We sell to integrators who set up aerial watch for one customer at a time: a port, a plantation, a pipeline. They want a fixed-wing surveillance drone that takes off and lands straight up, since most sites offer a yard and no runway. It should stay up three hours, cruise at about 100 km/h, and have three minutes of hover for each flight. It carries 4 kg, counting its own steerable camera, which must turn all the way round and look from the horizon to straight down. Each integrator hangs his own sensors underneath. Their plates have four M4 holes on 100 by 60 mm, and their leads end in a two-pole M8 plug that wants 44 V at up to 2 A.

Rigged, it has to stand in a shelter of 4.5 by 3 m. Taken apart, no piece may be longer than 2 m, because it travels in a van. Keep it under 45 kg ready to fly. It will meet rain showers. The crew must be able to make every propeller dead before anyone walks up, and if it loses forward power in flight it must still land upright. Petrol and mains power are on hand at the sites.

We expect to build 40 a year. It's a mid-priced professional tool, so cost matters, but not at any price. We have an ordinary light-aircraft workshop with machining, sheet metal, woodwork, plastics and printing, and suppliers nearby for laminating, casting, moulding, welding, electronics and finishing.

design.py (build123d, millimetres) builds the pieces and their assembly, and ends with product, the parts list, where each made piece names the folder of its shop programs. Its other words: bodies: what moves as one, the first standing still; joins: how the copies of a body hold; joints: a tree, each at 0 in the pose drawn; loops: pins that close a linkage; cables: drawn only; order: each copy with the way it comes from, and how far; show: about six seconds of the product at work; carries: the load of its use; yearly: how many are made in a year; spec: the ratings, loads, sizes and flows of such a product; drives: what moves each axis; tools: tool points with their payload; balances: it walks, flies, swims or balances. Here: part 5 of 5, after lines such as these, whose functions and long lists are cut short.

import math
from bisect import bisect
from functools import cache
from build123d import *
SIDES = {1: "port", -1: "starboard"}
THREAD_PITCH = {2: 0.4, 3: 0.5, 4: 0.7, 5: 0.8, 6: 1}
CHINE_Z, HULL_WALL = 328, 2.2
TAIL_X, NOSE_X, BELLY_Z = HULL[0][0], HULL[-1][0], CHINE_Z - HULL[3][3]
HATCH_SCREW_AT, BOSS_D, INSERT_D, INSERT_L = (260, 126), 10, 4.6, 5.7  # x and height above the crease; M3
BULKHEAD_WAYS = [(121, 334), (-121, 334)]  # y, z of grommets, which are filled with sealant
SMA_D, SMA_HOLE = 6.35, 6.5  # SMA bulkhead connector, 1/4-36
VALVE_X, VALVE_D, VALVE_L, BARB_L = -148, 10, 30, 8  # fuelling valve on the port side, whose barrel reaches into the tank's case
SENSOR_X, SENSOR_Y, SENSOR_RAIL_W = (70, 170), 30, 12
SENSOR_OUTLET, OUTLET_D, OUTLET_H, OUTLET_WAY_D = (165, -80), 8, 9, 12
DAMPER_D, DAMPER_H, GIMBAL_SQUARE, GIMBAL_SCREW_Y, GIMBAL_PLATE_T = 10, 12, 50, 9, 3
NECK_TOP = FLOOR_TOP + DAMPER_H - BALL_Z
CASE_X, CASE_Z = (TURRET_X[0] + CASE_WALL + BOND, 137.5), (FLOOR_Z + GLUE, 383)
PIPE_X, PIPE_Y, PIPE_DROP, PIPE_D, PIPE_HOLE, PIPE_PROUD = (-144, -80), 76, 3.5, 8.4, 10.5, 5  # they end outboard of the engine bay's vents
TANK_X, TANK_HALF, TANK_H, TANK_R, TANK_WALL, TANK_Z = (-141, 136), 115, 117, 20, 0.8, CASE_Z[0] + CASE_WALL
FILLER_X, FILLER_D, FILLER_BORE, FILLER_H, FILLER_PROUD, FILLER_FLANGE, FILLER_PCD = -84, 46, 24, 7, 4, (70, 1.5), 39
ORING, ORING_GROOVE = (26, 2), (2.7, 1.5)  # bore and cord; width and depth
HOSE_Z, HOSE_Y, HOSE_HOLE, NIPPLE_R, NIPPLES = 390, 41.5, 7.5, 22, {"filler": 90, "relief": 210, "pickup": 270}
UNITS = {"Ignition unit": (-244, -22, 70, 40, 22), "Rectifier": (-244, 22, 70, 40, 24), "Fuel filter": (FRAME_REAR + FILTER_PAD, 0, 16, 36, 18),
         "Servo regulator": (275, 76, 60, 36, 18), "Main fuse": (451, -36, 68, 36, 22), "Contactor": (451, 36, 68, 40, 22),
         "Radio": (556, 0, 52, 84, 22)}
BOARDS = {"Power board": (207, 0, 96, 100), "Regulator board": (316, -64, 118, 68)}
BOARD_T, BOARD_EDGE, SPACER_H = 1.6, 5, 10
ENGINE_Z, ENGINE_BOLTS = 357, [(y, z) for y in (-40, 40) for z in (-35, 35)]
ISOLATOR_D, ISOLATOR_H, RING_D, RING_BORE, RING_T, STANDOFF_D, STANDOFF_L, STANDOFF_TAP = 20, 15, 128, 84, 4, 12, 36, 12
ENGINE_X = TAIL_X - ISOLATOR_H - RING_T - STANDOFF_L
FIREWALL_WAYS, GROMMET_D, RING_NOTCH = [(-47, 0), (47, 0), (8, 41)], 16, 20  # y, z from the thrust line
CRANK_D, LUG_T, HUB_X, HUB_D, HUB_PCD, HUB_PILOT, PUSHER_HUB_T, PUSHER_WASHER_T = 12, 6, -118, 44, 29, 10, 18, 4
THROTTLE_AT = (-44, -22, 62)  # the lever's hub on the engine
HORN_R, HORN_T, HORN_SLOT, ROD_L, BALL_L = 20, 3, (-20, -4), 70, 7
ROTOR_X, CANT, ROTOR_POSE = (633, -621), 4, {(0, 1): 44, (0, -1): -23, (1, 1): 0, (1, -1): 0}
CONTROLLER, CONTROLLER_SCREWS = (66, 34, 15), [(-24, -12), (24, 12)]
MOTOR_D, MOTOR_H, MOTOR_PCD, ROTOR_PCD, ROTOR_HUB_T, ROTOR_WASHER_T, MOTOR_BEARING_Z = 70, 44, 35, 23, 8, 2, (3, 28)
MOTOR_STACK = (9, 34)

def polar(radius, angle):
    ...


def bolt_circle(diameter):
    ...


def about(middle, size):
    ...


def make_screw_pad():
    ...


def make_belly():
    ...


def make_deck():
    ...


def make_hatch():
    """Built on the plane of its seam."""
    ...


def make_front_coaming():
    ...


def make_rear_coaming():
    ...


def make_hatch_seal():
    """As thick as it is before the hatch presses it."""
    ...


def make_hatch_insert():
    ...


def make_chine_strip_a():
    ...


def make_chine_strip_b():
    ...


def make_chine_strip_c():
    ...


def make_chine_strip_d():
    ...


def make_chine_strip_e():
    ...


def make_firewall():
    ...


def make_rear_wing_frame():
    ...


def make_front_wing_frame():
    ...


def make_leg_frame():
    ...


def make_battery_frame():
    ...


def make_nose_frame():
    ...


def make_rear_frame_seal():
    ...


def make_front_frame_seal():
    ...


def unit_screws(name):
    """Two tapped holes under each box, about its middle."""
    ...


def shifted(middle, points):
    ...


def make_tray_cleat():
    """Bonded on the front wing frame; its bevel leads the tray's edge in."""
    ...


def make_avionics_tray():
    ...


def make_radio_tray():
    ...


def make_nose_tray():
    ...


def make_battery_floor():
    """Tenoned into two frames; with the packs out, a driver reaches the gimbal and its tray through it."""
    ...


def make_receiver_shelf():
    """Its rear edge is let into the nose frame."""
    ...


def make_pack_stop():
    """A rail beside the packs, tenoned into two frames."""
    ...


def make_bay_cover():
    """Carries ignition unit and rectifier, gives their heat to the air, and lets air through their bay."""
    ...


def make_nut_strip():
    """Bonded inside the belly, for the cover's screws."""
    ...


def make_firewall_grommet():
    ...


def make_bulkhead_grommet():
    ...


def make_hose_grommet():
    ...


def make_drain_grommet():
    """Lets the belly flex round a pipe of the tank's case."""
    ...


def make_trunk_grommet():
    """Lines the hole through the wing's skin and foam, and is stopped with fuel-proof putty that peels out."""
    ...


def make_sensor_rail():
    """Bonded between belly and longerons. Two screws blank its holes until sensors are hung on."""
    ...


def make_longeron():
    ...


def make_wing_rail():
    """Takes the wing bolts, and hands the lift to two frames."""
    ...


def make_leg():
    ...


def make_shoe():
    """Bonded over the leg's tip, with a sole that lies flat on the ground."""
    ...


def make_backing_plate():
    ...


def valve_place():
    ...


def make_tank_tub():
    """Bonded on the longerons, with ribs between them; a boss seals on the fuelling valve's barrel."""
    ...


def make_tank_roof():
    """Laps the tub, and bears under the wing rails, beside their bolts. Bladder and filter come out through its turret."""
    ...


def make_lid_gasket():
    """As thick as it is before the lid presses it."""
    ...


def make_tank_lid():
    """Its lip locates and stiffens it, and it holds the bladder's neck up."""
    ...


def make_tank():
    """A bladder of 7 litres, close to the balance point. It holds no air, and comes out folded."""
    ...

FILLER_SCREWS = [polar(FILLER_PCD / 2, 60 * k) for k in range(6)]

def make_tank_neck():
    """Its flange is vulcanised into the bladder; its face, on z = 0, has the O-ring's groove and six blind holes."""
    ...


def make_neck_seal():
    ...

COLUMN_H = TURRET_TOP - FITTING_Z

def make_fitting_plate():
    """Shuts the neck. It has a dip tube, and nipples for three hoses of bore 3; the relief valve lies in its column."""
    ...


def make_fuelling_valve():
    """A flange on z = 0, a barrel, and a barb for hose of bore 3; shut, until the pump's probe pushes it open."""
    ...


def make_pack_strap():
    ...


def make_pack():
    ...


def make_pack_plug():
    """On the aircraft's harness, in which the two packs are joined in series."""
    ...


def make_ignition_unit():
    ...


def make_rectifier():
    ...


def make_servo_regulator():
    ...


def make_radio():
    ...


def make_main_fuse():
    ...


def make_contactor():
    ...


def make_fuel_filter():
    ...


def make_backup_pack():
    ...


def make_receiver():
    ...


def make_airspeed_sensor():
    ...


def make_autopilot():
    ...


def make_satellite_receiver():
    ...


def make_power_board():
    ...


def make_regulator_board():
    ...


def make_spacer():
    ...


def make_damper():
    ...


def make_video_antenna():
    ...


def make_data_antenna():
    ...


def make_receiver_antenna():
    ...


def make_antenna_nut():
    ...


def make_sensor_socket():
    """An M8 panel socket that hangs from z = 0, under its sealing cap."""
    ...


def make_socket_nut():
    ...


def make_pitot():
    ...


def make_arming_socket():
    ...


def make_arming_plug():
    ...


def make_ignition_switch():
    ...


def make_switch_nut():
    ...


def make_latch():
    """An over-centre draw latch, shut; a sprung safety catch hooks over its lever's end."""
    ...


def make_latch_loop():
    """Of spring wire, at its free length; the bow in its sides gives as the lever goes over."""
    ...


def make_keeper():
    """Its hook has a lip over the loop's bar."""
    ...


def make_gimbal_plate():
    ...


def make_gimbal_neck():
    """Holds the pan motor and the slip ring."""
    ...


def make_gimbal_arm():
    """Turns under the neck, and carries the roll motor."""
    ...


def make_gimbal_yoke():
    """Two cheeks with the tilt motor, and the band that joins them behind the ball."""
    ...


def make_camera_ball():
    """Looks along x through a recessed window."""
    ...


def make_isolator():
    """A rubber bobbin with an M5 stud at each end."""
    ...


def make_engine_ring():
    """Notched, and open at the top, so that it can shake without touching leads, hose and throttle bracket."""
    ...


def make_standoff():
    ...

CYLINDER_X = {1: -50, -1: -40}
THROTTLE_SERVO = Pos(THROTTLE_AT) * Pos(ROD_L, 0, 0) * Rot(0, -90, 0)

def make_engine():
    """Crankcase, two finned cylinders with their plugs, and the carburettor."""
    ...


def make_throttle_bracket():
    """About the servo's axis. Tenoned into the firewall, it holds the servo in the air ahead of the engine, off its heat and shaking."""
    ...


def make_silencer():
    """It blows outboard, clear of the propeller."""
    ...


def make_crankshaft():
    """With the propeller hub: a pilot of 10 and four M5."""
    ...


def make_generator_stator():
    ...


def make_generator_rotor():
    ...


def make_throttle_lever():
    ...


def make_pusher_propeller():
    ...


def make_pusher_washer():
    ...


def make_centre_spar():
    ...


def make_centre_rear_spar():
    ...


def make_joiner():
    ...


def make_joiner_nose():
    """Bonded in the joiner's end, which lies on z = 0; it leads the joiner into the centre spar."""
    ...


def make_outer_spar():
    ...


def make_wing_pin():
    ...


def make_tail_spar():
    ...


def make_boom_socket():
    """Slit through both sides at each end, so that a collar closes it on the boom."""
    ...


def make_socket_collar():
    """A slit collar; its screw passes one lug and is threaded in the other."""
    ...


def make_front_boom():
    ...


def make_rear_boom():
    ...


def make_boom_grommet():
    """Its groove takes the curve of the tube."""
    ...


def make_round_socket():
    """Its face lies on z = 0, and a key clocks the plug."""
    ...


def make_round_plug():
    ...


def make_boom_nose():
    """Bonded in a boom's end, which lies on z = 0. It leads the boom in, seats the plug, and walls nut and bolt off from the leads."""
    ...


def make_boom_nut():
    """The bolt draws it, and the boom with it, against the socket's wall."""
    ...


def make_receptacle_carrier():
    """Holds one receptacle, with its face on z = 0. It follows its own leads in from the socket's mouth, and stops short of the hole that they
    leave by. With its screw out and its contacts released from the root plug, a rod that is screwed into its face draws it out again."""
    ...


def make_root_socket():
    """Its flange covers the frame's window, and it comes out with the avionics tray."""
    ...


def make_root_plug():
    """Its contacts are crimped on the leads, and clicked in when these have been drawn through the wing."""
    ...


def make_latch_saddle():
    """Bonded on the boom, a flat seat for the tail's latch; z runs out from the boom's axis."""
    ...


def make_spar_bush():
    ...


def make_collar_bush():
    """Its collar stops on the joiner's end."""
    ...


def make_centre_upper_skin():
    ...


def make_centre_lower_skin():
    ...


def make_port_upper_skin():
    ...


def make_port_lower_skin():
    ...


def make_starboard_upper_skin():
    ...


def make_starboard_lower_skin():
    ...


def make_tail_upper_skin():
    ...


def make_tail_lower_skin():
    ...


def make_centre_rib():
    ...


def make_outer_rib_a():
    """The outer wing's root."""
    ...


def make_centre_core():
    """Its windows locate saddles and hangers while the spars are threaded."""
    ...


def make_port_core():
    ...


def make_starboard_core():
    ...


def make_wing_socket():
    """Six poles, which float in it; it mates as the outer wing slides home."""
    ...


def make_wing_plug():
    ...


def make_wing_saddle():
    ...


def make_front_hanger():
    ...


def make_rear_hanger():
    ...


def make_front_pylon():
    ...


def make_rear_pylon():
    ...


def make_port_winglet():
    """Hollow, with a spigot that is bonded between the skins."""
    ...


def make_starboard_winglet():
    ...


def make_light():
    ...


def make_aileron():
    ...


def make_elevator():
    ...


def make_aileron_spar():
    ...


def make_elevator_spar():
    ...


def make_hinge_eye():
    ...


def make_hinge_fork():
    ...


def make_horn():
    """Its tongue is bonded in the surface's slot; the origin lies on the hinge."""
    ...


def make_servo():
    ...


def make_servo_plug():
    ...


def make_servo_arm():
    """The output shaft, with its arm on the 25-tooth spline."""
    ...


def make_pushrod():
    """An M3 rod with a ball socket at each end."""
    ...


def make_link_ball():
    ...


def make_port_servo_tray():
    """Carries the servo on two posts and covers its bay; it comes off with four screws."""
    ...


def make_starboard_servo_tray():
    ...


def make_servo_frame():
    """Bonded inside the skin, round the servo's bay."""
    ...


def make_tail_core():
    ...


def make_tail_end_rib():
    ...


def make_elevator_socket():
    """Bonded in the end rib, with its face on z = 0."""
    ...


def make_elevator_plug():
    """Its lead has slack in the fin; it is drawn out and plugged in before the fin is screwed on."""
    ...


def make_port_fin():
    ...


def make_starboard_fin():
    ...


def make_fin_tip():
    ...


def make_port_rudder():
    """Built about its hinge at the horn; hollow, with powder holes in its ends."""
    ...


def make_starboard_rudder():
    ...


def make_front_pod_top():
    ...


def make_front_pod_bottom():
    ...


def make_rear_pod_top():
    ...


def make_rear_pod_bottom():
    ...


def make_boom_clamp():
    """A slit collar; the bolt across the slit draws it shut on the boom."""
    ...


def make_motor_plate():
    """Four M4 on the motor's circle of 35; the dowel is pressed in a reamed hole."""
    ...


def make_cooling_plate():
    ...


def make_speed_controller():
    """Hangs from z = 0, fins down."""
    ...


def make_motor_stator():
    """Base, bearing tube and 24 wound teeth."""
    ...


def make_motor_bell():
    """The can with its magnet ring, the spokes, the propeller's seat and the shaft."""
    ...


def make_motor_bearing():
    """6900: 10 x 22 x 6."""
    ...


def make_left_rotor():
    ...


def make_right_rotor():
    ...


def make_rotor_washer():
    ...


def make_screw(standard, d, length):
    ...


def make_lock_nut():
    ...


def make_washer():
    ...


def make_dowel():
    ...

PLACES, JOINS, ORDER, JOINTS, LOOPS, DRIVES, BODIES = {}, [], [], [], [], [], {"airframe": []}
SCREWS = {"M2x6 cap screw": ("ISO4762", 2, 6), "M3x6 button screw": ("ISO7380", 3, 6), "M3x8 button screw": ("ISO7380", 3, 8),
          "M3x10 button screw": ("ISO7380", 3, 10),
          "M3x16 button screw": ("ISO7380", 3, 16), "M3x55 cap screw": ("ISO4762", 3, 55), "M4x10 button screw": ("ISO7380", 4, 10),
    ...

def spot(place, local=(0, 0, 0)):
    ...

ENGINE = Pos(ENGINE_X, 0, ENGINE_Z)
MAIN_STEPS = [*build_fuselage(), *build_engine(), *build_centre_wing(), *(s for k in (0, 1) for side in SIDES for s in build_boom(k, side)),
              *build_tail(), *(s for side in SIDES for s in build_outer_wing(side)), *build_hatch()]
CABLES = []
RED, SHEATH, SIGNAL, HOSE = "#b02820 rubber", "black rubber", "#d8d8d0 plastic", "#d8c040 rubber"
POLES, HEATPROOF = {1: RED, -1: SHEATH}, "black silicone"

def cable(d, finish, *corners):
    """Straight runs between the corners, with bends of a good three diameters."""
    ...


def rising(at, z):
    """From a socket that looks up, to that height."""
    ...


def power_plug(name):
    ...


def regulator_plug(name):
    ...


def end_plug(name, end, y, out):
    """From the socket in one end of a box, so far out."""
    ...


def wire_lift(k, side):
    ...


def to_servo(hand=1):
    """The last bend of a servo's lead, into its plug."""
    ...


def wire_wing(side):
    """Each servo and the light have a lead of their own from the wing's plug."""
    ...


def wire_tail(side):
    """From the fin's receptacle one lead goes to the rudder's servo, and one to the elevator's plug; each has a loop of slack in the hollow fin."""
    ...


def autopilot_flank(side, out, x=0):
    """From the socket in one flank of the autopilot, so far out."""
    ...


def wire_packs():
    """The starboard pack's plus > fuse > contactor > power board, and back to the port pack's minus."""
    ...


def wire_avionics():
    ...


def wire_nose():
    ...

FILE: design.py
def wire_engine():
    engine, wall = lambda x, y, z: spot(ENGINE, (x, y, z)), TAIL_X - ENGINE_X
    way_y, way_z = BULKHEAD_WAYS[0]
    beside = lambda side, up: [(x, side * way_y, way_z + up) for x in (166, -178)]  # the tank, through both bulkheads
    _, (out, _), (top_y, top_z) = FIREWALL_WAYS
    for start, side, name in ((power_plug("generator"), 1, "Rectifier"), (regulator_plug("ignition"), -1, "Ignition unit")):
        socket = end_plug(name, 1, 0, 14)
        cable(4, SHEATH, *rising(start, way_z - 2), *beside(side, -2), *rising(socket[1], way_z - 2)[::-1], socket[0])
    # The autopilot's CAN lead starts the engine, reads its speed and limits the charge; the starter is enabled only from the ignition's supply
    flank, socket = autopilot_flank(1, 22), end_plug("Rectifier", 1, 6, 22)
    cable(2.5, SIGNAL, flank[0], *rising(flank[1], way_z + 3), *beside(1, 3), *rising(socket[1], way_z + 3)[::-1], socket[0])
    cable(2.5, SHEATH, *end_plug("Ignition unit", 1, 6, 9), *end_plug("Rectifier", 1, -6, 9)[::-1])
    cable(2.5, SHEATH, *rising(regulator_plug("throttle"), 350), *beside(-1, 3), (-230, -40, 394), engine(wall + 30, top_y - 3, top_z),
          *(spot(ENGINE * THROTTLE_SERVO, p) for p in to_servo()))
    # The generator's three phases in one sleeve, the crank's Hall pickup, and the plug leads
    for d, name, side, end in ((4.5, "Rectifier", 1, (5, 11.6)), (2.5, "Ignition unit", -1, (-14, 30.8))):
        socket = end_plug(name, -1, 0, 13)
        cable(d, HEATPROOF, *socket, engine(socket[1][0] - ENGINE_X, side * out, -3), engine(end[0], side * out, -3), engine(end[0], side * end[1], -3))
    x, y, *_, height = UNITS["Ignition unit"]
    for side, cylinder in CYLINDER_X.items():
        cable(5, HEATPROOF, *rising((x, y + side * 10, BELLY_Z + height), 310), engine(wall + 50, side * out, 3), engine(18, side * out, 3),
              engine(18, side * 118, 0), engine(cylinder + 6.5, side * 118, 0))


def lay_hoses():
    """Fuelling valve > tank; dip tube > filter > carburettor; relief valve > the starboard drain. One unbroken hose crosses the engine's bay."""
    x, _, _, width, height = UNITS["Fuel filter"]
    x, nipple, behind, (top_y, top_z) = x + height - 5, width / 2 + 8, (CASE_X[0] + TANK_X[0]) / 2, FIREWALL_WAYS[2]
    from_plate = lambda name, out: [(*shifted((FILLER_X, 0), [polar(r, NIPPLES[name])])[0], HOSE_Z) for r in (NIPPLE_R, out)]
    down_behind = lambda y: [(TANK_X[0] + 11, y, CASE_Z[1] - 1), (behind, y, CASE_Z[1] - 17)]
    valve = lambda out: spot(valve_place(), (0, 0, -VALVE_L - BARB_L - out))
    cable(5, HOSE, *from_plate("pickup", HOSE_Y), (x, -HOSE_Y, HOSE_Z), (x, -nipple, HOSE_Z))
    cable(5, HOSE, (x, nipple, HOSE_Z), (x, HOSE_Y, HOSE_Z), (x - 60, HOSE_Y, HOSE_Z), (TAIL_X + 40, top_y + 3, ENGINE_Z + top_z + 2),
          spot(ENGINE, (THROTTLE_AT[0] + 16, top_y + 3, top_z + 2)))
    cable(5, HOSE, *from_plate("filler", HOSE_Y), *down_behind(HOSE_Y), (behind, HOSE_Y + 10, 340), valve(12), valve(0))
    cable(5, HOSE, *from_plate("relief", NIPPLE_R + 8), *down_behind(-nipple), (behind, -nipple - 10, 340),
          (PIPE_X[0], -PIPE_Y, 290), (PIPE_X[0], -PIPE_Y, CASE_Z[0]))


wire_packs()
wire_avionics()
wire_nose()
wire_engine()
lay_hoses()
for hand in SIDES:
    wire_lift(0, hand)
    wire_lift(1, hand)
    wire_wing(hand)
    wire_tail(hand)


def copies(piece, shape):
    return [place * shape for place in PLACES[piece]]


if __name__ == "__main__":
    assembly = Compound(children=[
        *copies("Belly", make_belly()),  # Belly
        *copies("Backing plate", make_backing_plate()),  # Backing plate
        *copies("Leg", make_leg()),  # Leg
        *copies("M5x16 button screw", make_screw(*SCREWS["M5x16 button screw"])),  # M5x16 button screw
        *copies("Shoe", make_shoe()),  # Shoe
        *copies("Pitot", make_pitot()),  # Pitot
        *copies("Video antenna", make_video_antenna()),  # Video antenna
        *copies("Data antenna", make_data_antenna()),  # Data antenna
        *copies("Receiver antenna", make_receiver_antenna()),  # Receiver antenna
        *copies("Antenna nut", make_antenna_nut()),  # Antenna nut
        *copies("Arming socket", make_arming_socket()),  # Arming socket
        *copies("Arming plug", make_arming_plug()),  # Arming plug
        *copies("Fuelling valve", make_fuelling_valve()),  # Fuelling valve
        *copies("Nut strip", make_nut_strip()),  # Nut strip
        *copies("Screw pad", make_screw_pad()),  # Screw pad
        *copies("Tapping screw", make_screw(*SCREWS["Tapping screw"])),  # Tapping screw
        *copies("Ignition switch", make_ignition_switch()),  # Ignition switch
        *copies("Switch nut", make_switch_nut()),  # Switch nut
        *copies("Firewall", make_firewall()),  # Firewall
        *copies("Rear wing frame", make_rear_wing_frame()),  # Rear wing frame
        *copies("Front wing frame", make_front_wing_frame()),  # Front wing frame
        *copies("Leg frame", make_leg_frame()),  # Leg frame
        *copies("Battery frame", make_battery_frame()),  # Battery frame
        *copies("Nose frame", make_nose_frame()),  # Nose frame
        *copies("Longeron", make_longeron()),  # Longeron
        *copies("Rear frame seal", make_rear_frame_seal()),  # Rear frame seal
        *copies("Front frame seal", make_front_frame_seal()),  # Front frame seal
        *copies("Tray cleat", make_tray_cleat()),  # Tray cleat
        *copies("Sensor rail", make_sensor_rail()),  # Sensor rail
        *copies("Sensor socket", make_sensor_socket()),  # Sensor socket
        *copies("Socket nut", make_socket_nut()),  # Socket nut
        *copies("Battery floor", make_battery_floor()),  # Battery floor
        *copies("Receiver shelf", make_receiver_shelf()),  # Receiver shelf
        *copies("Pack stop", make_pack_stop()),  # Pack stop
        *copies("Firewall grommet", make_firewall_grommet()),  # Firewall grommet
        *copies("Bulkhead grommet", make_bulkhead_grommet()),  # Bulkhead grommet
        *copies("Chine strip A", make_chine_strip_a()),  # Chine strip A
        *copies("Chine strip B", make_chine_strip_b()),  # Chine strip B
        *copies("Chine strip C", make_chine_strip_c()),  # Chine strip C
        *copies("Chine strip D", make_chine_strip_d()),  # Chine strip D
        *copies("Chine strip E", make_chine_strip_e()),  # Chine strip E
        *copies("Tank", make_tank()),  # Tank
        *copies("Tank neck", make_tank_neck()),  # Tank neck
        *copies("Neck seal", make_neck_seal()),  # Neck seal
        *copies("Fitting plate", make_fitting_plate()),  # Fitting plate
        *copies("Tank tub", make_tank_tub()),  # Tank tub
        *copies("Tank roof", make_tank_roof()),  # Tank roof
        *copies("Lid gasket", make_lid_gasket()),  # Lid gasket
        *copies("Tank lid", make_tank_lid()),  # Tank lid
        *copies("Drain grommet", make_drain_grommet()),  # Drain grommet
        *copies("Hose grommet", make_hose_grommet()),  # Hose grommet
        *copies("Wing rail", make_wing_rail()),  # Wing rail
        *copies("Root socket", make_root_socket()),  # Root socket
        *copies("Root plug", make_root_plug()),  # Root plug
        *copies("Nose tray", make_nose_tray()),  # Nose tray
        *copies("Damper", make_damper()),  # Damper
        *copies("M3x8 button screw", make_screw(*SCREWS["M3x8 button screw"])),  # M3x8 button screw
        *copies("Gimbal plate", make_gimbal_plate()),  # Gimbal plate
        *copies("Tray screw", make_screw(*SCREWS["Tray screw"])),  # Tray screw
        *copies("Radio tray", make_radio_tray()),  # Radio tray
        *copies("Main fuse", make_main_fuse()),  # Main fuse
        *copies("Contactor", make_contactor()),  # Contactor
        *copies("Radio", make_radio()),  # Radio
        *copies("Avionics tray", make_avionics_tray()),  # Avionics tray
        *copies("Servo regulator", make_servo_regulator()),  # Servo regulator
        *copies("Backup pack", make_backup_pack()),  # Backup pack
        *copies("Receiver", make_receiver()),  # Receiver
        *copies("Airspeed sensor", make_airspeed_sensor()),  # Airspeed sensor
        *copies("Spacer", make_spacer()),  # Spacer
        *copies("Power board", make_power_board()),  # Power board
        *copies("M3x6 button screw", make_screw(*SCREWS["M3x6 button screw"])),  # M3x6 button screw
        *copies("Regulator board", make_regulator_board()),  # Regulator board
        *copies("Autopilot", make_autopilot()),  # Autopilot
        *copies("Gimbal neck", make_gimbal_neck()),  # Gimbal neck
        *copies("Gimbal arm", make_gimbal_arm()),  # Gimbal arm
        *copies("Gimbal yoke", make_gimbal_yoke()),  # Gimbal yoke
        *copies("Camera ball", make_camera_ball()),  # Camera ball
        *copies("Satellite receiver", make_satellite_receiver()),  # Satellite receiver
        *copies("Pack", make_pack()),  # Pack
        *copies("Pack plug", make_pack_plug()),  # Pack plug
        *copies("Deck", make_deck()),  # Deck
        *copies("Rear coaming", make_rear_coaming()),  # Rear coaming
        *copies("Front coaming", make_front_coaming()),  # Front coaming
        *copies("Hatch insert", make_hatch_insert()),  # Hatch insert
        *copies("Hatch seal", make_hatch_seal()),  # Hatch seal
        *copies("Throttle bracket", make_throttle_bracket()),  # Throttle bracket
        *copies("Isolator", make_isolator()),  # Isolator
        *copies("Washer", make_washer()),  # Washer
        *copies("Lock nut", make_lock_nut()),  # Lock nut
        *copies("Bay cover", make_bay_cover()),  # Bay cover
        *copies("Ignition unit", make_ignition_unit()),  # Ignition unit
        *copies("Rectifier", make_rectifier()),  # Rectifier
        *copies("Fuel filter", make_fuel_filter()),  # Fuel filter
        *copies("Pack strap", make_pack_strap()),  # Pack strap
        *copies("Engine ring", make_engine_ring()),  # Engine ring
        *copies("Standoff", make_standoff()),  # Standoff
        *copies("Engine", make_engine()),  # Engine
        *copies("Crankshaft", make_crankshaft()),  # Crankshaft
        *copies("Generator stator", make_generator_stator()),  # Generator stator
        *copies("Generator rotor", make_generator_rotor()),  # Generator rotor
        *copies("Throttle lever", make_throttle_lever()),  # Throttle lever
        *copies("Silencer", make_silencer()),  # Silencer
        *copies("Servo", make_servo()),  # Servo
        *copies("Servo plug", make_servo_plug()),  # Servo plug
        *copies("Servo arm", make_servo_arm()),  # Servo arm

        *copies("Pushrod", make_pushrod()),  # Pushrod
        *copies("Link ball", make_link_ball()),  # Link ball
        *copies("M3x10 button screw", make_screw(*SCREWS["M3x10 button screw"])),  # M3x10 button screw
        *copies("M2x6 cap screw", make_screw(*SCREWS["M2x6 cap screw"])),  # M2x6 cap screw
        *copies("M5x16 cap screw", make_screw(*SCREWS["M5x16 cap screw"])),  # M5x16 cap screw
        *copies("Pusher propeller", make_pusher_propeller()),  # Pusher propeller
        *copies("Pusher washer", make_pusher_washer()),  # Pusher washer
        *copies("M5x35 cap screw", make_screw(*SCREWS["M5x35 cap screw"])),  # M5x35 cap screw
        *copies("Centre lower skin", make_centre_lower_skin()),  # Centre lower skin
        *copies("Centre upper skin", make_centre_upper_skin()),  # Centre upper skin
        *copies("Centre rib", make_centre_rib()),  # Centre rib
        *copies("Centre core", make_centre_core()),  # Centre core
        *copies("Wing saddle", make_wing_saddle()),  # Wing saddle
        *copies("Centre spar", make_centre_spar()),  # Centre spar
        *copies("Centre rear spar", make_centre_rear_spar()),  # Centre rear spar
        *copies("Front hanger", make_front_hanger()),  # Front hanger
        *copies("Rear hanger", make_rear_hanger()),  # Rear hanger
        *copies("Wing socket", make_wing_socket()),  # Wing socket
        *copies("Trunk grommet", make_trunk_grommet()),  # Trunk grommet
        *copies("Front pylon", make_front_pylon()),  # Front pylon
        *copies("Rear pylon", make_rear_pylon()),  # Rear pylon
        *copies("Boom socket", make_boom_socket()),  # Boom socket
        *copies("Socket collar", make_socket_collar()),  # Socket collar
        *copies("M4x12 button screw", make_screw(*SCREWS["M4x12 button screw"])),  # M4x12 button screw
        *copies("Receptacle carrier", make_receptacle_carrier()),  # Receptacle carrier
        *copies("Boom receptacle", make_round_socket()),  # Boom receptacle
        *copies("M6x65 cap screw", make_screw(*SCREWS["M6x65 cap screw"])),  # M6x65 cap screw
        *copies("M6x50 cap screw", make_screw(*SCREWS["M6x50 cap screw"])),  # M6x50 cap screw
        *copies("Front boom", make_front_boom()),  # Front boom
        *copies("Boom clamp", make_boom_clamp()),  # Boom clamp
        *copies("Motor stator", make_motor_stator()),  # Motor stator
        *copies("Motor bell", make_motor_bell()),  # Motor bell
        *copies("Motor bearing", make_motor_bearing()),  # Motor bearing
        *copies("Motor plate", make_motor_plate()),  # Motor plate
        *copies("Dowel", make_dowel()),  # Dowel
        *copies("M4x10 button screw", make_screw(*SCREWS["M4x10 button screw"])),  # M4x10 button screw
        *copies("Cooling plate", make_cooling_plate()),  # Cooling plate
        *copies("Speed controller", make_speed_controller()),  # Speed controller
        *copies("Boom plug", make_round_plug()),  # Boom plug
        *copies("Boom nose", make_boom_nose()),  # Boom nose
        *copies("Boom nut", make_boom_nut()),  # Boom nut
        *copies("Boom grommet", make_boom_grommet()),  # Boom grommet
        *copies("M3x55 cap screw", make_screw(*SCREWS["M3x55 cap screw"])),  # M3x55 cap screw
        *copies("Front pod bottom", make_front_pod_bottom()),  # Front pod bottom
        *copies("Front pod top", make_front_pod_top()),  # Front pod top
        *copies("Right rotor", make_right_rotor()),  # Right rotor
        *copies("Rotor washer", make_rotor_washer()),  # Rotor washer
        *copies("M3x16 button screw", make_screw(*SCREWS["M3x16 button screw"])),  # M3x16 button screw
        *copies("M5x55 button screw", make_screw(*SCREWS["M5x55 button screw"])),  # M5x55 button screw
        *copies("Left rotor", make_left_rotor()),  # Left rotor
        *copies("Rear boom", make_rear_boom()),  # Rear boom
        *copies("Tail plug", make_round_plug()),  # Tail plug
        *copies("Rear pod bottom", make_rear_pod_bottom()),  # Rear pod bottom
        *copies("Rear pod top", make_rear_pod_top()),  # Rear pod top
        *copies("Tail lower skin", make_tail_lower_skin()),  # Tail lower skin
        *copies("Tail upper skin", make_tail_upper_skin()),  # Tail upper skin
        *copies("Tail end rib", make_tail_end_rib()),  # Tail end rib
        *copies("Tail core", make_tail_core()),  # Tail core
        *copies("Tail spar", make_tail_spar()),  # Tail spar
        *copies("Elevator spar", make_elevator_spar()),  # Elevator spar
        *copies("Elevator", make_elevator()),  # Elevator
        *copies("Horn", make_horn()),  # Horn
        *copies("Hinge fork", make_hinge_fork()),  # Hinge fork
        *copies("Hinge eye", make_hinge_eye()),  # Hinge eye
        *copies("Port servo tray", make_port_servo_tray()),  # Port servo tray
        *copies("Long tapping screw", make_screw(*SCREWS["Long tapping screw"])),  # Long tapping screw
        *copies("Servo frame", make_servo_frame()),  # Servo frame
        *copies("Starboard servo tray", make_starboard_servo_tray()),  # Starboard servo tray
        *copies("Elevator socket", make_elevator_socket()),  # Elevator socket
        *copies("Elevator plug", make_elevator_plug()),  # Elevator plug
        *copies("Port fin", make_port_fin()),  # Port fin
        *copies("Fin tip", make_fin_tip()),  # Fin tip
        *copies("Port rudder", make_port_rudder()),  # Port rudder
        *copies("Tail receptacle", make_round_socket()),  # Tail receptacle
        *copies("M4x30 button screw", make_screw(*SCREWS["M4x30 button screw"])),  # M4x30 button screw
        *copies("Latch saddle", make_latch_saddle()),  # Latch saddle
        *copies("Latch", make_latch()),  # Latch
        *copies("Latch loop", make_latch_loop()),  # Latch loop
        *copies("Keeper", make_keeper()),  # Keeper
        *copies("Starboard fin", make_starboard_fin()),  # Starboard fin
        *copies("Starboard rudder", make_starboard_rudder()),  # Starboard rudder
        *copies("Port lower skin", make_port_lower_skin()),  # Port lower skin
        *copies("Port upper skin", make_port_upper_skin()),  # Port upper skin
        *copies("Outer rib A", make_outer_rib_a()),  # Outer rib A
        *copies("Port core", make_port_core()),  # Port core
        *copies("Starboard core", make_starboard_core()),  # Starboard core
        *copies("Aileron spar", make_aileron_spar()),  # Aileron spar
        *copies("Joiner", make_joiner()),  # Joiner
        *copies("Joiner nose", make_joiner_nose()),  # Joiner nose
        *copies("Outer spar", make_outer_spar()),  # Outer spar
        *copies("Wing pin", make_wing_pin()),  # Wing pin
        *copies("Spar bush", make_spar_bush()),  # Spar bush
        *copies("Collar bush", make_collar_bush()),  # Collar bush
        *copies("Wing plug", make_wing_plug()),  # Wing plug
        *copies("Port winglet", make_port_winglet()),  # Port winglet
        *copies("Port light", make_light()),  # Port light
        *copies("Aileron", make_aileron()),  # Aileron
        *copies("Starboard lower skin", make_starboard_lower_skin()),  # Starboard lower skin
        *copies("Starboard upper skin", make_starboard_upper_skin()),  # Starboard upper skin
        *copies("Starboard winglet", make_starboard_winglet()),  # Starboard winglet
        *copies("Starboard light", make_light()),  # Starboard light
        *copies("Hatch", make_hatch()),  # Hatch
    ])

PAINT, BLACK, BARE, PLY = "#aebfd4 paint", "black paint", "aluminium", "plywood"
MADE = [  # material, finish, pieces
    ("ABS", PAINT, ["Belly", "Deck", "Hatch", "Centre upper skin", "Centre lower skin", "Port upper skin", "Port lower skin", "Starboard upper skin",
                    "Starboard lower skin", "Tail upper skin", "Tail lower skin"]),
    ("PA12", PAINT, ["Front pylon", "Rear pylon", "Port winglet", "Starboard winglet", "Port fin", "Starboard fin", "Fin tip", "Port rudder", "Starboard rudder",
                     "Front pod top", "Front pod bottom", "Rear pod top", "Rear pod bottom", "Port servo tray", "Starboard servo tray", "Shoe"]),
    ("PA12", "dark grey plastic", ["Servo frame", "Screw pad", "Latch saddle", "Front coaming", "Rear coaming", "Boom nose", "Joiner nose",
                                   "Receptacle carrier", *(f"Chine strip {letter}" for letter in "ABCDE")]),
    ("PA12", "dark grey paint", ["Tank tub", "Tank roof", "Tank lid"]),
    ("spruce", PAINT, ["Aileron", "Elevator"]),
    ("spruce", "spruce", ["Longeron", "Tray cleat", "Aileron spar", "Elevator spar"]),
    ("plywood", BLACK, ["Firewall"]),
    ("plywood", PLY, ["Rear wing frame", "Front wing frame", "Leg frame", "Battery frame", "Nose frame", "Radio tray", "Avionics tray",
                      "Battery floor", "Pack stop", "Nose tray", "Receiver shelf", "Centre rib", "Outer rib A"]),
    ("aluminium 7075-T6", PAINT, ["Leg", "Bay cover", "Socket collar"]),
    ("aluminium 7075-T6", BLACK, ["Front boom", "Rear boom", "Engine ring", "Standoff", "Horn", "Rotor washer", "Pusher washer", "Throttle bracket"]),
    ("aluminium 7075-T6", "anodised aluminium",
     ["Boom clamp", "Motor plate", "Cooling plate", "Centre spar", "Centre rear spar", "Joiner", "Outer spar", "Wing pin", "Tail spar", "Boom socket",
      "Spar bush", "Collar bush", "Wing rail", "Wing saddle", "Front hanger", "Rear hanger", "Backing plate", "Nut strip", "Sensor rail", "Tail end rib",
      "Gimbal plate", "Boom nut"]),
    ("FR4", "green plastic", list(BOARDS))]


def thread(d, start, end, male=False, pitch=None):
    return {"male": male, "d": d, "pitch": pitch or THREAD_PITCH[d], "from": list(start), "to": list(end)}


def tapped(d, points, start, end):
    return [thread(d, (x, y, start), (x, y, end)) for x, y in points]


def bought(name, material, finish, grams, threads=(), **more):
    return {"bought": name, "material": material, "finish": finish, "grams": grams, **({"threads": list(threads)} if threads else {}), **more}


ALLOY, STEEL, NYLON, DARK = "aluminium 6061-T6", "stainless steel 304", "PA6-GF30", "black plastic"
MOTOR = "brushless outrunner motor 6225, 150 rpm/V, 44 V, 1.8 kW lasting and 3.6 kW peak at the shaft, on two 6900 ball bearings, with index Hall sensor"
ENGINE_UNIT = "60 cc opposed twin two-stroke petrol engine, 4 kW, with carburettor, silencers and 400 W starter motor-generator"
SERVO = "digital wing servo 15 mm, pulse input, steel gears 250:1, 7.4 V 2.1 N m, with aluminium arm and a socket in its case"
GIMBAL = "camera gimbal with three direct-drive brushless motors, slip ring and 10x zoom camera, 12 V 6 W"
PUSHROD, HINGE_POINT = "M3 pushrod 70 with two ball links", "pinned hinge point 4.5"
LATCH, PLUGS = "draw latch 150 N with sprung loop, safety catch and keeper", "six-pole blind-mate wing connector with floating contacts"
ARMING = "arming plug with panel socket, two separate loops, 60 V 20 A"
BLADDER = "petrol bladder tank 7 L of coated fabric, with vulcanised aluminium neck"
ELEVATOR_PLUGS = "keyed push-pull connector 8 with three 5 A poles"
CORE = "hot-wire-cut core of extruded polystyrene foam, 30 kg/m3"
ROOT_PLUGS = "sealed latching panel connector with removable crimp contacts, four 60 V 120 A poles and twelve 7 A poles"
BOOM_PLUGS = "keyed blind-mate connector 24 with floating contacts, two 60 V 120 A poles and six 7 A poles"
TAIL_PLUGS = "keyed blind-mate connector 24 with floating contacts, four 7 A poles"
ARM_THREAD = [thread(3, (0, -HORN_T / 2, -HORN_R), (0, HORN_T / 2, -HORN_R))]
SMA = [thread(SMA_D, (0, 0, 0), (0, 0, 8), True, 0.706)]
BOUGHT = {
    "Motor stator": bought(MOTOR, ALLOY, "copper", 350, tapped(4, bolt_circle(MOTOR_PCD), 0, 7)),
    "Motor bell": bought(MOTOR, ALLOY, BLACK, 285, tapped(3, bolt_circle(ROTOR_PCD), MOTOR_H, MOTOR_STACK[1] + 2)),
    "Motor bearing": bought(MOTOR, "bearing steel 100Cr6", "steel", 9),
    "Speed controller": bought("potted motor speed controller, 12S 120 A, limited to 90 A, with index input for parking", ALLOY, BLACK, 115,
                               tapped(3, CONTROLLER_SCREWS, 0, -6)),
    "Left rotor": bought("carbon propeller 28 x 9.2, counter-clockwise", NYLON, DARK, 100),
    "Right rotor": bought("carbon propeller 28 x 9.2, clockwise", NYLON, DARK, 100),
    "Pusher propeller": bought("carbon pusher propeller 19 x 14", NYLON, DARK, 120),
    "Engine": bought(ENGINE_UNIT, "aluminium A356", BLACK, 1450),
    "Crankshaft": bought(ENGINE_UNIT, "alloy steel 42CrMo4", "steel", 420, [thread(5, (HUB_X, y, z), (HUB_X + 14, y, z)) for y, z in bolt_circle(HUB_PCD)]),
    "Generator stator": bought(ENGINE_UNIT, ALLOY, "copper", 200),
    "Generator rotor": bought(ENGINE_UNIT, ALLOY, BLACK, 220),
    "Throttle lever": bought(ENGINE_UNIT, ALLOY, BARE, 8, ARM_THREAD),
    "Silencer": bought(ENGINE_UNIT, ALLOY, BLACK, 95),
    "Isolator": bought("rubber isolator 20 x 15, 40 Shore A, with two M5 studs", "rubber CR", "black rubber", 16,
                       [thread(5, (0, 0, 0), (0, 0, -18), True), thread(5, (0, 0, ISOLATOR_H), (0, 0, ISOLATOR_H + 14), True)]),
    "Servo": bought(SERVO, ALLOY, "#8c1c1c paint", 38),
    "Servo arm": bought(SERVO, ALLOY, BLACK, 5, ARM_THREAD),
    "Servo plug": bought("keyed latching servo plug with three 5 A poles", NYLON, DARK, 0.8),
    "Pushrod": bought(PUSHROD, STEEL, "blackened steel", 5),
    "Link ball": bought(PUSHROD, STEEL, "steel", 0.6),
    "Hinge eye": bought(HINGE_POINT, NYLON, DARK, 0.4),
    "Hinge fork": bought(HINGE_POINT, NYLON, DARK, 0.5),
    "Gimbal neck": bought(GIMBAL, ALLOY, BLACK, 110, tapped(3, [(0, y) for y in about(0, 2 * GIMBAL_SCREW_Y)], NECK_TOP, NECK_TOP - 6)),
    "Gimbal arm": bought(GIMBAL, ALLOY, "dark grey paint", 80),
    "Gimbal yoke": bought(GIMBAL, ALLOY, "#2c3e55 paint", 110),
    "Camera ball": bought(GIMBAL, ALLOY, "#2c3e55 paint", 300),
    "Damper": bought("rubber damper 10 x 12, M3 both ends", "silicone", "black rubber", 3,
                     [*tapped(3, [(0, 0)], 0, 5.6), *tapped(3, [(0, 0)], DAMPER_H, DAMPER_H - 5.6)]),
    "Spacer": bought("hexagon spacer M3 x 10", "brass C360", "brass", 1.7, tapped(3, [(0, 0)], 0, SPACER_H)),
    "Pack": bought("lithium-polymer battery 6S 22.2 V 14 Ah 30C in a hard case with keyed socket, and its own cell balancer, protection and thermistor on isolated CAN",
                   "PVC", "#20304a plastic", 1950),
    "Pack plug": bought("keyed anti-spark battery plug, two 60 V poles of 250 A (400 A peak) and four signal poles", NYLON, DARK, 45),
    "Backup pack": bought("lithium iron phosphate battery 2S 6.6 V 1.5 Ah 20C with protection and thermistor", "PVC", "#20304a plastic", 80),
    "Pack strap": bought("hook-and-loop strap 20 x 600 with buckle", "fabric", "black fabric", 14, flexible=True),
    "Tank": bought(BLADDER, "rubber NBR", "black rubber", 240),
    "Tank neck": bought(BLADDER, ALLOY, BARE, 32, tapped(3, FILLER_SCREWS, 0, 1 - FILLER_H)),
    "Neck seal": {"bought": f"ORING {ORING[0]}x{ORING[1]}", "material": "rubber FKM"},
    "Fitting plate": bought("petrol tank fitting plate with perforated dip tube, filler nipple and relief valve 0.025 bar", ALLOY, BARE, 28,
                            tapped(4, [(0, 0)], COLUMN_H, COLUMN_H - 10)),
    "Lid gasket": bought("gasket of closed-cell NBR foam 4 x 3, fuel-proof", "foam", "black rubber", 1),
    **{f"{where} frame seal": bought(f"self-adhesive closed-cell NBR foam tape 5 x 4, {where.lower()} length", "foam", "black rubber", 0.6)
       for where in ("Rear", "Front")},
    **{piece: bought(f"{CORE}, {piece.lower()}", "foam", "#b8d0e0 plastic", grams)
       for piece, grams in (("Centre core", 177), ("Port core", 124), ("Starboard core", 124), ("Tail core", 51))},
    "Hatch seal": bought("self-adhesive closed-cell EPDM foam tape 6 x 2", "foam", "black rubber", 4),
    "Hatch insert": bought("knurled insert M3 x 5.7, for bonding", "brass C360", "brass", 0.4, tapped(3, [(0, 0)], 0, -INSERT_L)),
    "Fuelling valve": bought("self-closing petrol fuelling valve for hose of bore 3", ALLOY, BARE, 6),
    "Autopilot": bought("autopilot module: flight controller board with triple inertial units and barometer, 5 V 3 W", "ABS", "#e07818 plastic", 85),
    "Satellite receiver": bought("GNSS receiver with compass, 5 V 0.5 W", "ABS", DARK, 40),
    "Receiver": bought("backup radio receiver, 5 V 0.5 W", "ABS", DARK, 18),
    "Airspeed sensor": bought("differential pressure airspeed sensor with open static port, 5 V 0.1 W", "ABS", DARK, 10),
    "Pitot": bought("pitot probe", STEEL, "blackened steel", 8),
    **{piece: bought(name, NYLON if finish == DARK else ALLOY, finish, grams, tapped(3, unit_screws(piece), 0, 6)) for piece, name, finish, grams in (
        ("Ignition unit", "twin capacitor-discharge ignition module, 12 V 6 W", BARE, 150),
        ("Rectifier", "starter-generator controller and rectifier with CAN and enable input, 50 V 400 W", BLACK, 140),
        ("Fuel filter", "in-line petrol filter with anti-siphon valve and foot", BARE, 20),
        ("Servo regulator", "step-down voltage regulator, 12S to 7.8 V 20 A", "#8c1c1c paint", 70),
        ("Main fuse", "MEGA fuse 58 V 300 A and a 25 A branch fuse in a covered holder", DARK, 85),
        ("Contactor", "solid-state contactor with precharge, 60 V 400 A, enable 5 to 16 V", BLACK, 120),
        ("Radio", "data and video radio, 12 V 10 W", BLACK, 130))},
    "Video antenna": bought("2.4 GHz rod antenna with SMA bulkhead", "ABS", "white plastic", 14, SMA),
    "Data antenna": bought("1.4 GHz rod antenna with SMA bulkhead", "ABS", "white plastic", 12, SMA),
    "Receiver antenna": bought("900 MHz whip antenna with SMA bulkhead", "ABS", DARK, 9, SMA),
    "Antenna nut": bought("SMA bulkhead nut 1/4-36", "brass C360", "brass", 0.4, [thread(SMA_D, (0, 0, 0), (0, 0, 2), False, 0.706)]),
    "Sensor socket": bought("M8 panel socket with sealing cap, two poles, 60 V 4 A", "brass C360", "chrome", 6,
                            [thread(OUTLET_D, (0, 0, 0), (0, 0, OUTLET_H), True, 0.5)]),
    "Socket nut": bought("panel nut M8 x 0.5", "brass C360", "chrome", 1, [thread(OUTLET_D, (0, 0, 0), (0, 0, 2.5), False, 0.5)]),
    "Arming socket": bought(ARMING, NYLON, DARK, 12),
    "Arming plug": bought(ARMING, NYLON, "#c0281e plastic", 8),
    "Ignition switch": bought("toggle switch 28 V 5 A with M6 x 0.75 bush", STEEL, "chrome", 5, [thread(6, (0, 0, -HULL_WALL), (0, 0, 6), True, 0.75)]),
    "Switch nut": {"bought": "ISO4035 M6x0.75"},
    "Wing socket": bought(PLUGS, NYLON, "green plastic", 4),
    "Wing plug": bought(PLUGS, NYLON, "green plastic", 4),
    "Root socket": bought(ROOT_PLUGS, NYLON, DARK, 30),
    "Root plug": bought(ROOT_PLUGS, NYLON, DARK, 30),
    "Boom receptacle": bought(BOOM_PLUGS, NYLON, DARK, 16),
    "Boom plug": bought(BOOM_PLUGS, NYLON, DARK, 16),
    "Tail receptacle": bought(TAIL_PLUGS, NYLON, DARK, 9),
    "Tail plug": bought(TAIL_PLUGS, NYLON, DARK, 9),
    "Elevator socket": bought(ELEVATOR_PLUGS, NYLON, DARK, 1),
    "Elevator plug": bought(ELEVATOR_PLUGS, NYLON, DARK, 1.2),
    "Port light": bought("red navigation LED, 7.4 V 0.5 W", "PC", "#c0281e plastic", 1),
    "Starboard light": bought("green navigation LED, 7.4 V 0.5 W", "PC", "#5c9a3c plastic", 1),
    "Trunk grommet": bought("push-in cable grommet for a hole of 26", "rubber NBR", "black rubber", 1.2),
    "Drain grommet": bought("hose grommet for a hole of 10.5, groove 2", "rubber NBR", "black rubber", 0.3),
    "Hose grommet": bought("hose grommet for a hole of 7.5, groove 7", "rubber NBR", "black rubber", 0.4),
    "Boom grommet": bought("cable grommet for a hole of 16, groove 4", "rubber EPDM", "black rubber", 0.8),
    "Firewall grommet": bought("cable grommet for a hole of 16, groove 9", "rubber NBR", "black rubber", 1.2),
    "Bulkhead grommet": bought("cable grommet for a hole of 16, groove 6", "rubber NBR", "black rubber", 1),
    "Latch": bought(LATCH, STEEL, "chrome", 5),
    "Latch loop": bought(LATCH, "stainless spring steel 301", "chrome", 1.5, flexible=True),
    "Keeper": bought(LATCH, STEEL, "chrome", 1.5),
    "Lock nut": {"bought": "ISO7040 M5"},
    "Washer": {"bought": "ISO7089 M5"},
    "Dowel": {"bought": "ISO2338 3x10"},
    **{piece: {"bought": f"{standard} {'' if standard == 'TAPPING' else 'M'}{d}x{length}"} for piece, (standard, d, length) in SCREWS.items()}}

ROTORS = {f"{name} {where} rotor": (1 if (side > 0) == (k > 0) else -1, ROTOR_POSE[k, side])
          for k, where in enumerate(("front", "rear")) for side, name in SIDES.items()}


def flying(turns, pusher, roll, pitch, yaw, throttle, pan, tilt):
    """A moment of the show."""
    return {**{rotor: hand * 360 * turns - pose for rotor, (hand, pose) in ROTORS.items()}, "pusher": 360 * pusher, "throttle": throttle,
            "camera pan": pan, "camera tilt": tilt, "camera roll": -roll,
            **{f"{name} {where} aileron": side * roll for side, name in SIDES.items() for where in ("inner", "outer")},
            **{f"{name} elevator": pitch for name in SIDES.values()}, **{f"{name} rudder": side * yaw for side, name in SIDES.items()}}


product = {
    "name": "Twin-boom VTOL surveillance drone",
    "yearly": 40,
    "pieces": {**{piece: {"folder": piece.lower().replace(" ", "_"), "material": material, "finish": finish}
                  for material, finish, pieces in MADE for piece in pieces},
               **BOUGHT},
    "bodies": BODIES,
    "joins": JOINS,
    "joints": JOINTS,
    "loops": LOOPS,
    "drives": DRIVES,
    # Supply rails and wiring:
    #   Lift, 44 V, 157 A in the heaviest hover and 360 A at the peak: two 6S packs, in series through keyed plugs > 300 A fuse > contactor >
    #       power board, in 35 mm2 silicone lead (13 W/m in hover)
    #   Each drive, 39 A and 90 A at the peak: 100 A fuse > root plug > boom plug > speed controller > three phases, all in 10 AWG.
    #       The controller feeds the motor's Hall sensor with 5 V and reads one pulse a turn, by which it parks the rotor along its boom
    #   Services, 44 V, 14 A: 25 A fuse ahead of the contactor > power board > a fuse each for rectifier, servo regulator, regulator board and
    #       the sensors' outlet (2 A). So the engine can be started and run while the lift drives are dead
    #   7.4 V, 6 A: servo regulator or backup pack, through a diode each > five fuses > five four-core leads of 20 AWG (supply and two
    #       pulse signals from the autopilot): each wing (two ailerons and a light), each boom (rudder and elevator), and the throttle.
    #       The servos have their drivers and position sensors inside
    #   12 V, 3 A: regulator board (330 uH, so its switch peaks under 3.5 A) > a fuse each for radio, gimbal (its three motors and encoders lie behind
    #       its slip ring) and ignition
    #   The contactor's enable, 50 mA: the 12 V rail or the 7.4 V rail with its backup pack, through a diode each > a fuse of its own. So no
    #       fault of ignition, radio, gimbal or 12 V converter stops the lift drives, and none of the contactor stops the engine
    #   Stop circuit: the arming plug has one loop for the contactor, and one for the ignition and with that the starter's enable; pulled, it
    #       stops all five drives. The autopilot must also hold a transistor on for each, so the pilot stops them by radio before anyone walks
    #       up. The toggle switch cuts the engine alone
    #   5 V, 2 A: regulator board, from the 12 V rail or the servo rail > autopilot > satellite receivers, backup receiver, airspeed
    #       sensor. The backup pack is unplugged for storage. The autopilot reads current and voltage from the power board, signals each
    #       speed controller on a lead of its own, and the gimbal through the radio
    #   CAN, one line that is terminated at both ends: rectifier > autopilot > packs. The rectifier cranks the engine on command, reports its
    #       speed, and stops charging when a cell is full or hot. The ignition unit reads the crank's Hall pickup and fires both plugs.
    #       The starboard pack stands on the port pack's plus, so the packs' ports are isolated, and take 5 V and ground from the line
    "cables": CABLES,
    "order": ORDER + MAIN_STEPS,
    # In ABS and aluminium, with 1.7 kg of leads, 5 kg of fuel and the payload, this build weighs 39.8 kg, and the drives are sized for that.
    # Each rotor then hovers on 3.5 N m at 4100 rpm, 88% of its lasting rating, and peaks at 1.7 times that thrust. The wing is sized for 3.8 g,
    # and the legs for a landing at 1.5 m/s. At any load the balance point lies between x 15 and 28, ahead of the neutral point at about x -35
    "balances": True,
    # What is left of the 4 kg for sensors hangs on the two sensor rails, and pulls on them at 3.8 g
    "tools": [{"on": "Sensor rail-1", "at": [sum(SENSOR_X) / 2, 0, BELLY_Z], "payload_kg": 3.4}],
    "carries": [{"on": ["Sensor rail-1", "Sensor rail-2"], "newtons": 127}],
    "show": [{"move": flying(4, 0, 0, 0, 0, -35, 0, -55), "seconds": 1.5, "steady": True},
             {"move": flying(7, 4, 0, 25, 0, 35, 0, -20), "seconds": 1.5, "steady": True},
             {"move": flying(8, 8, 20, -25, 25, 20, 100, 10), "seconds": 1.5, "steady": True},
             {"move": flying(8, 12, -20, 0, -25, 0, -100, 45), "seconds": 1.5, "steady": True},
             {"move": flying(8, 14, 0, 0, 0, 0, 0, 0), "seconds": 1, "steady": True}],
    "spec": {"size": [2460, 4000, 645], "grams": 26600, "volts": 44.4, "watts": 7000,
             "flows": [{"of": "petrol", "bar": 0, "in": [PIPE_X[0], PIPE_Y, CASE_Z[0]], "out": [PIPE_X[1], PIPE_Y, BELLY_Z - PIPE_PROUD + 1], "bore": 6}],
             "hot": {"Engine-1": 160, "Silencer-1": 350, "Silencer-2": 350, "Crankshaft-1": 90, "Generator stator-1": 100, "Generator rotor-1": 80,
                     "Throttle lever-1": 50}},
}
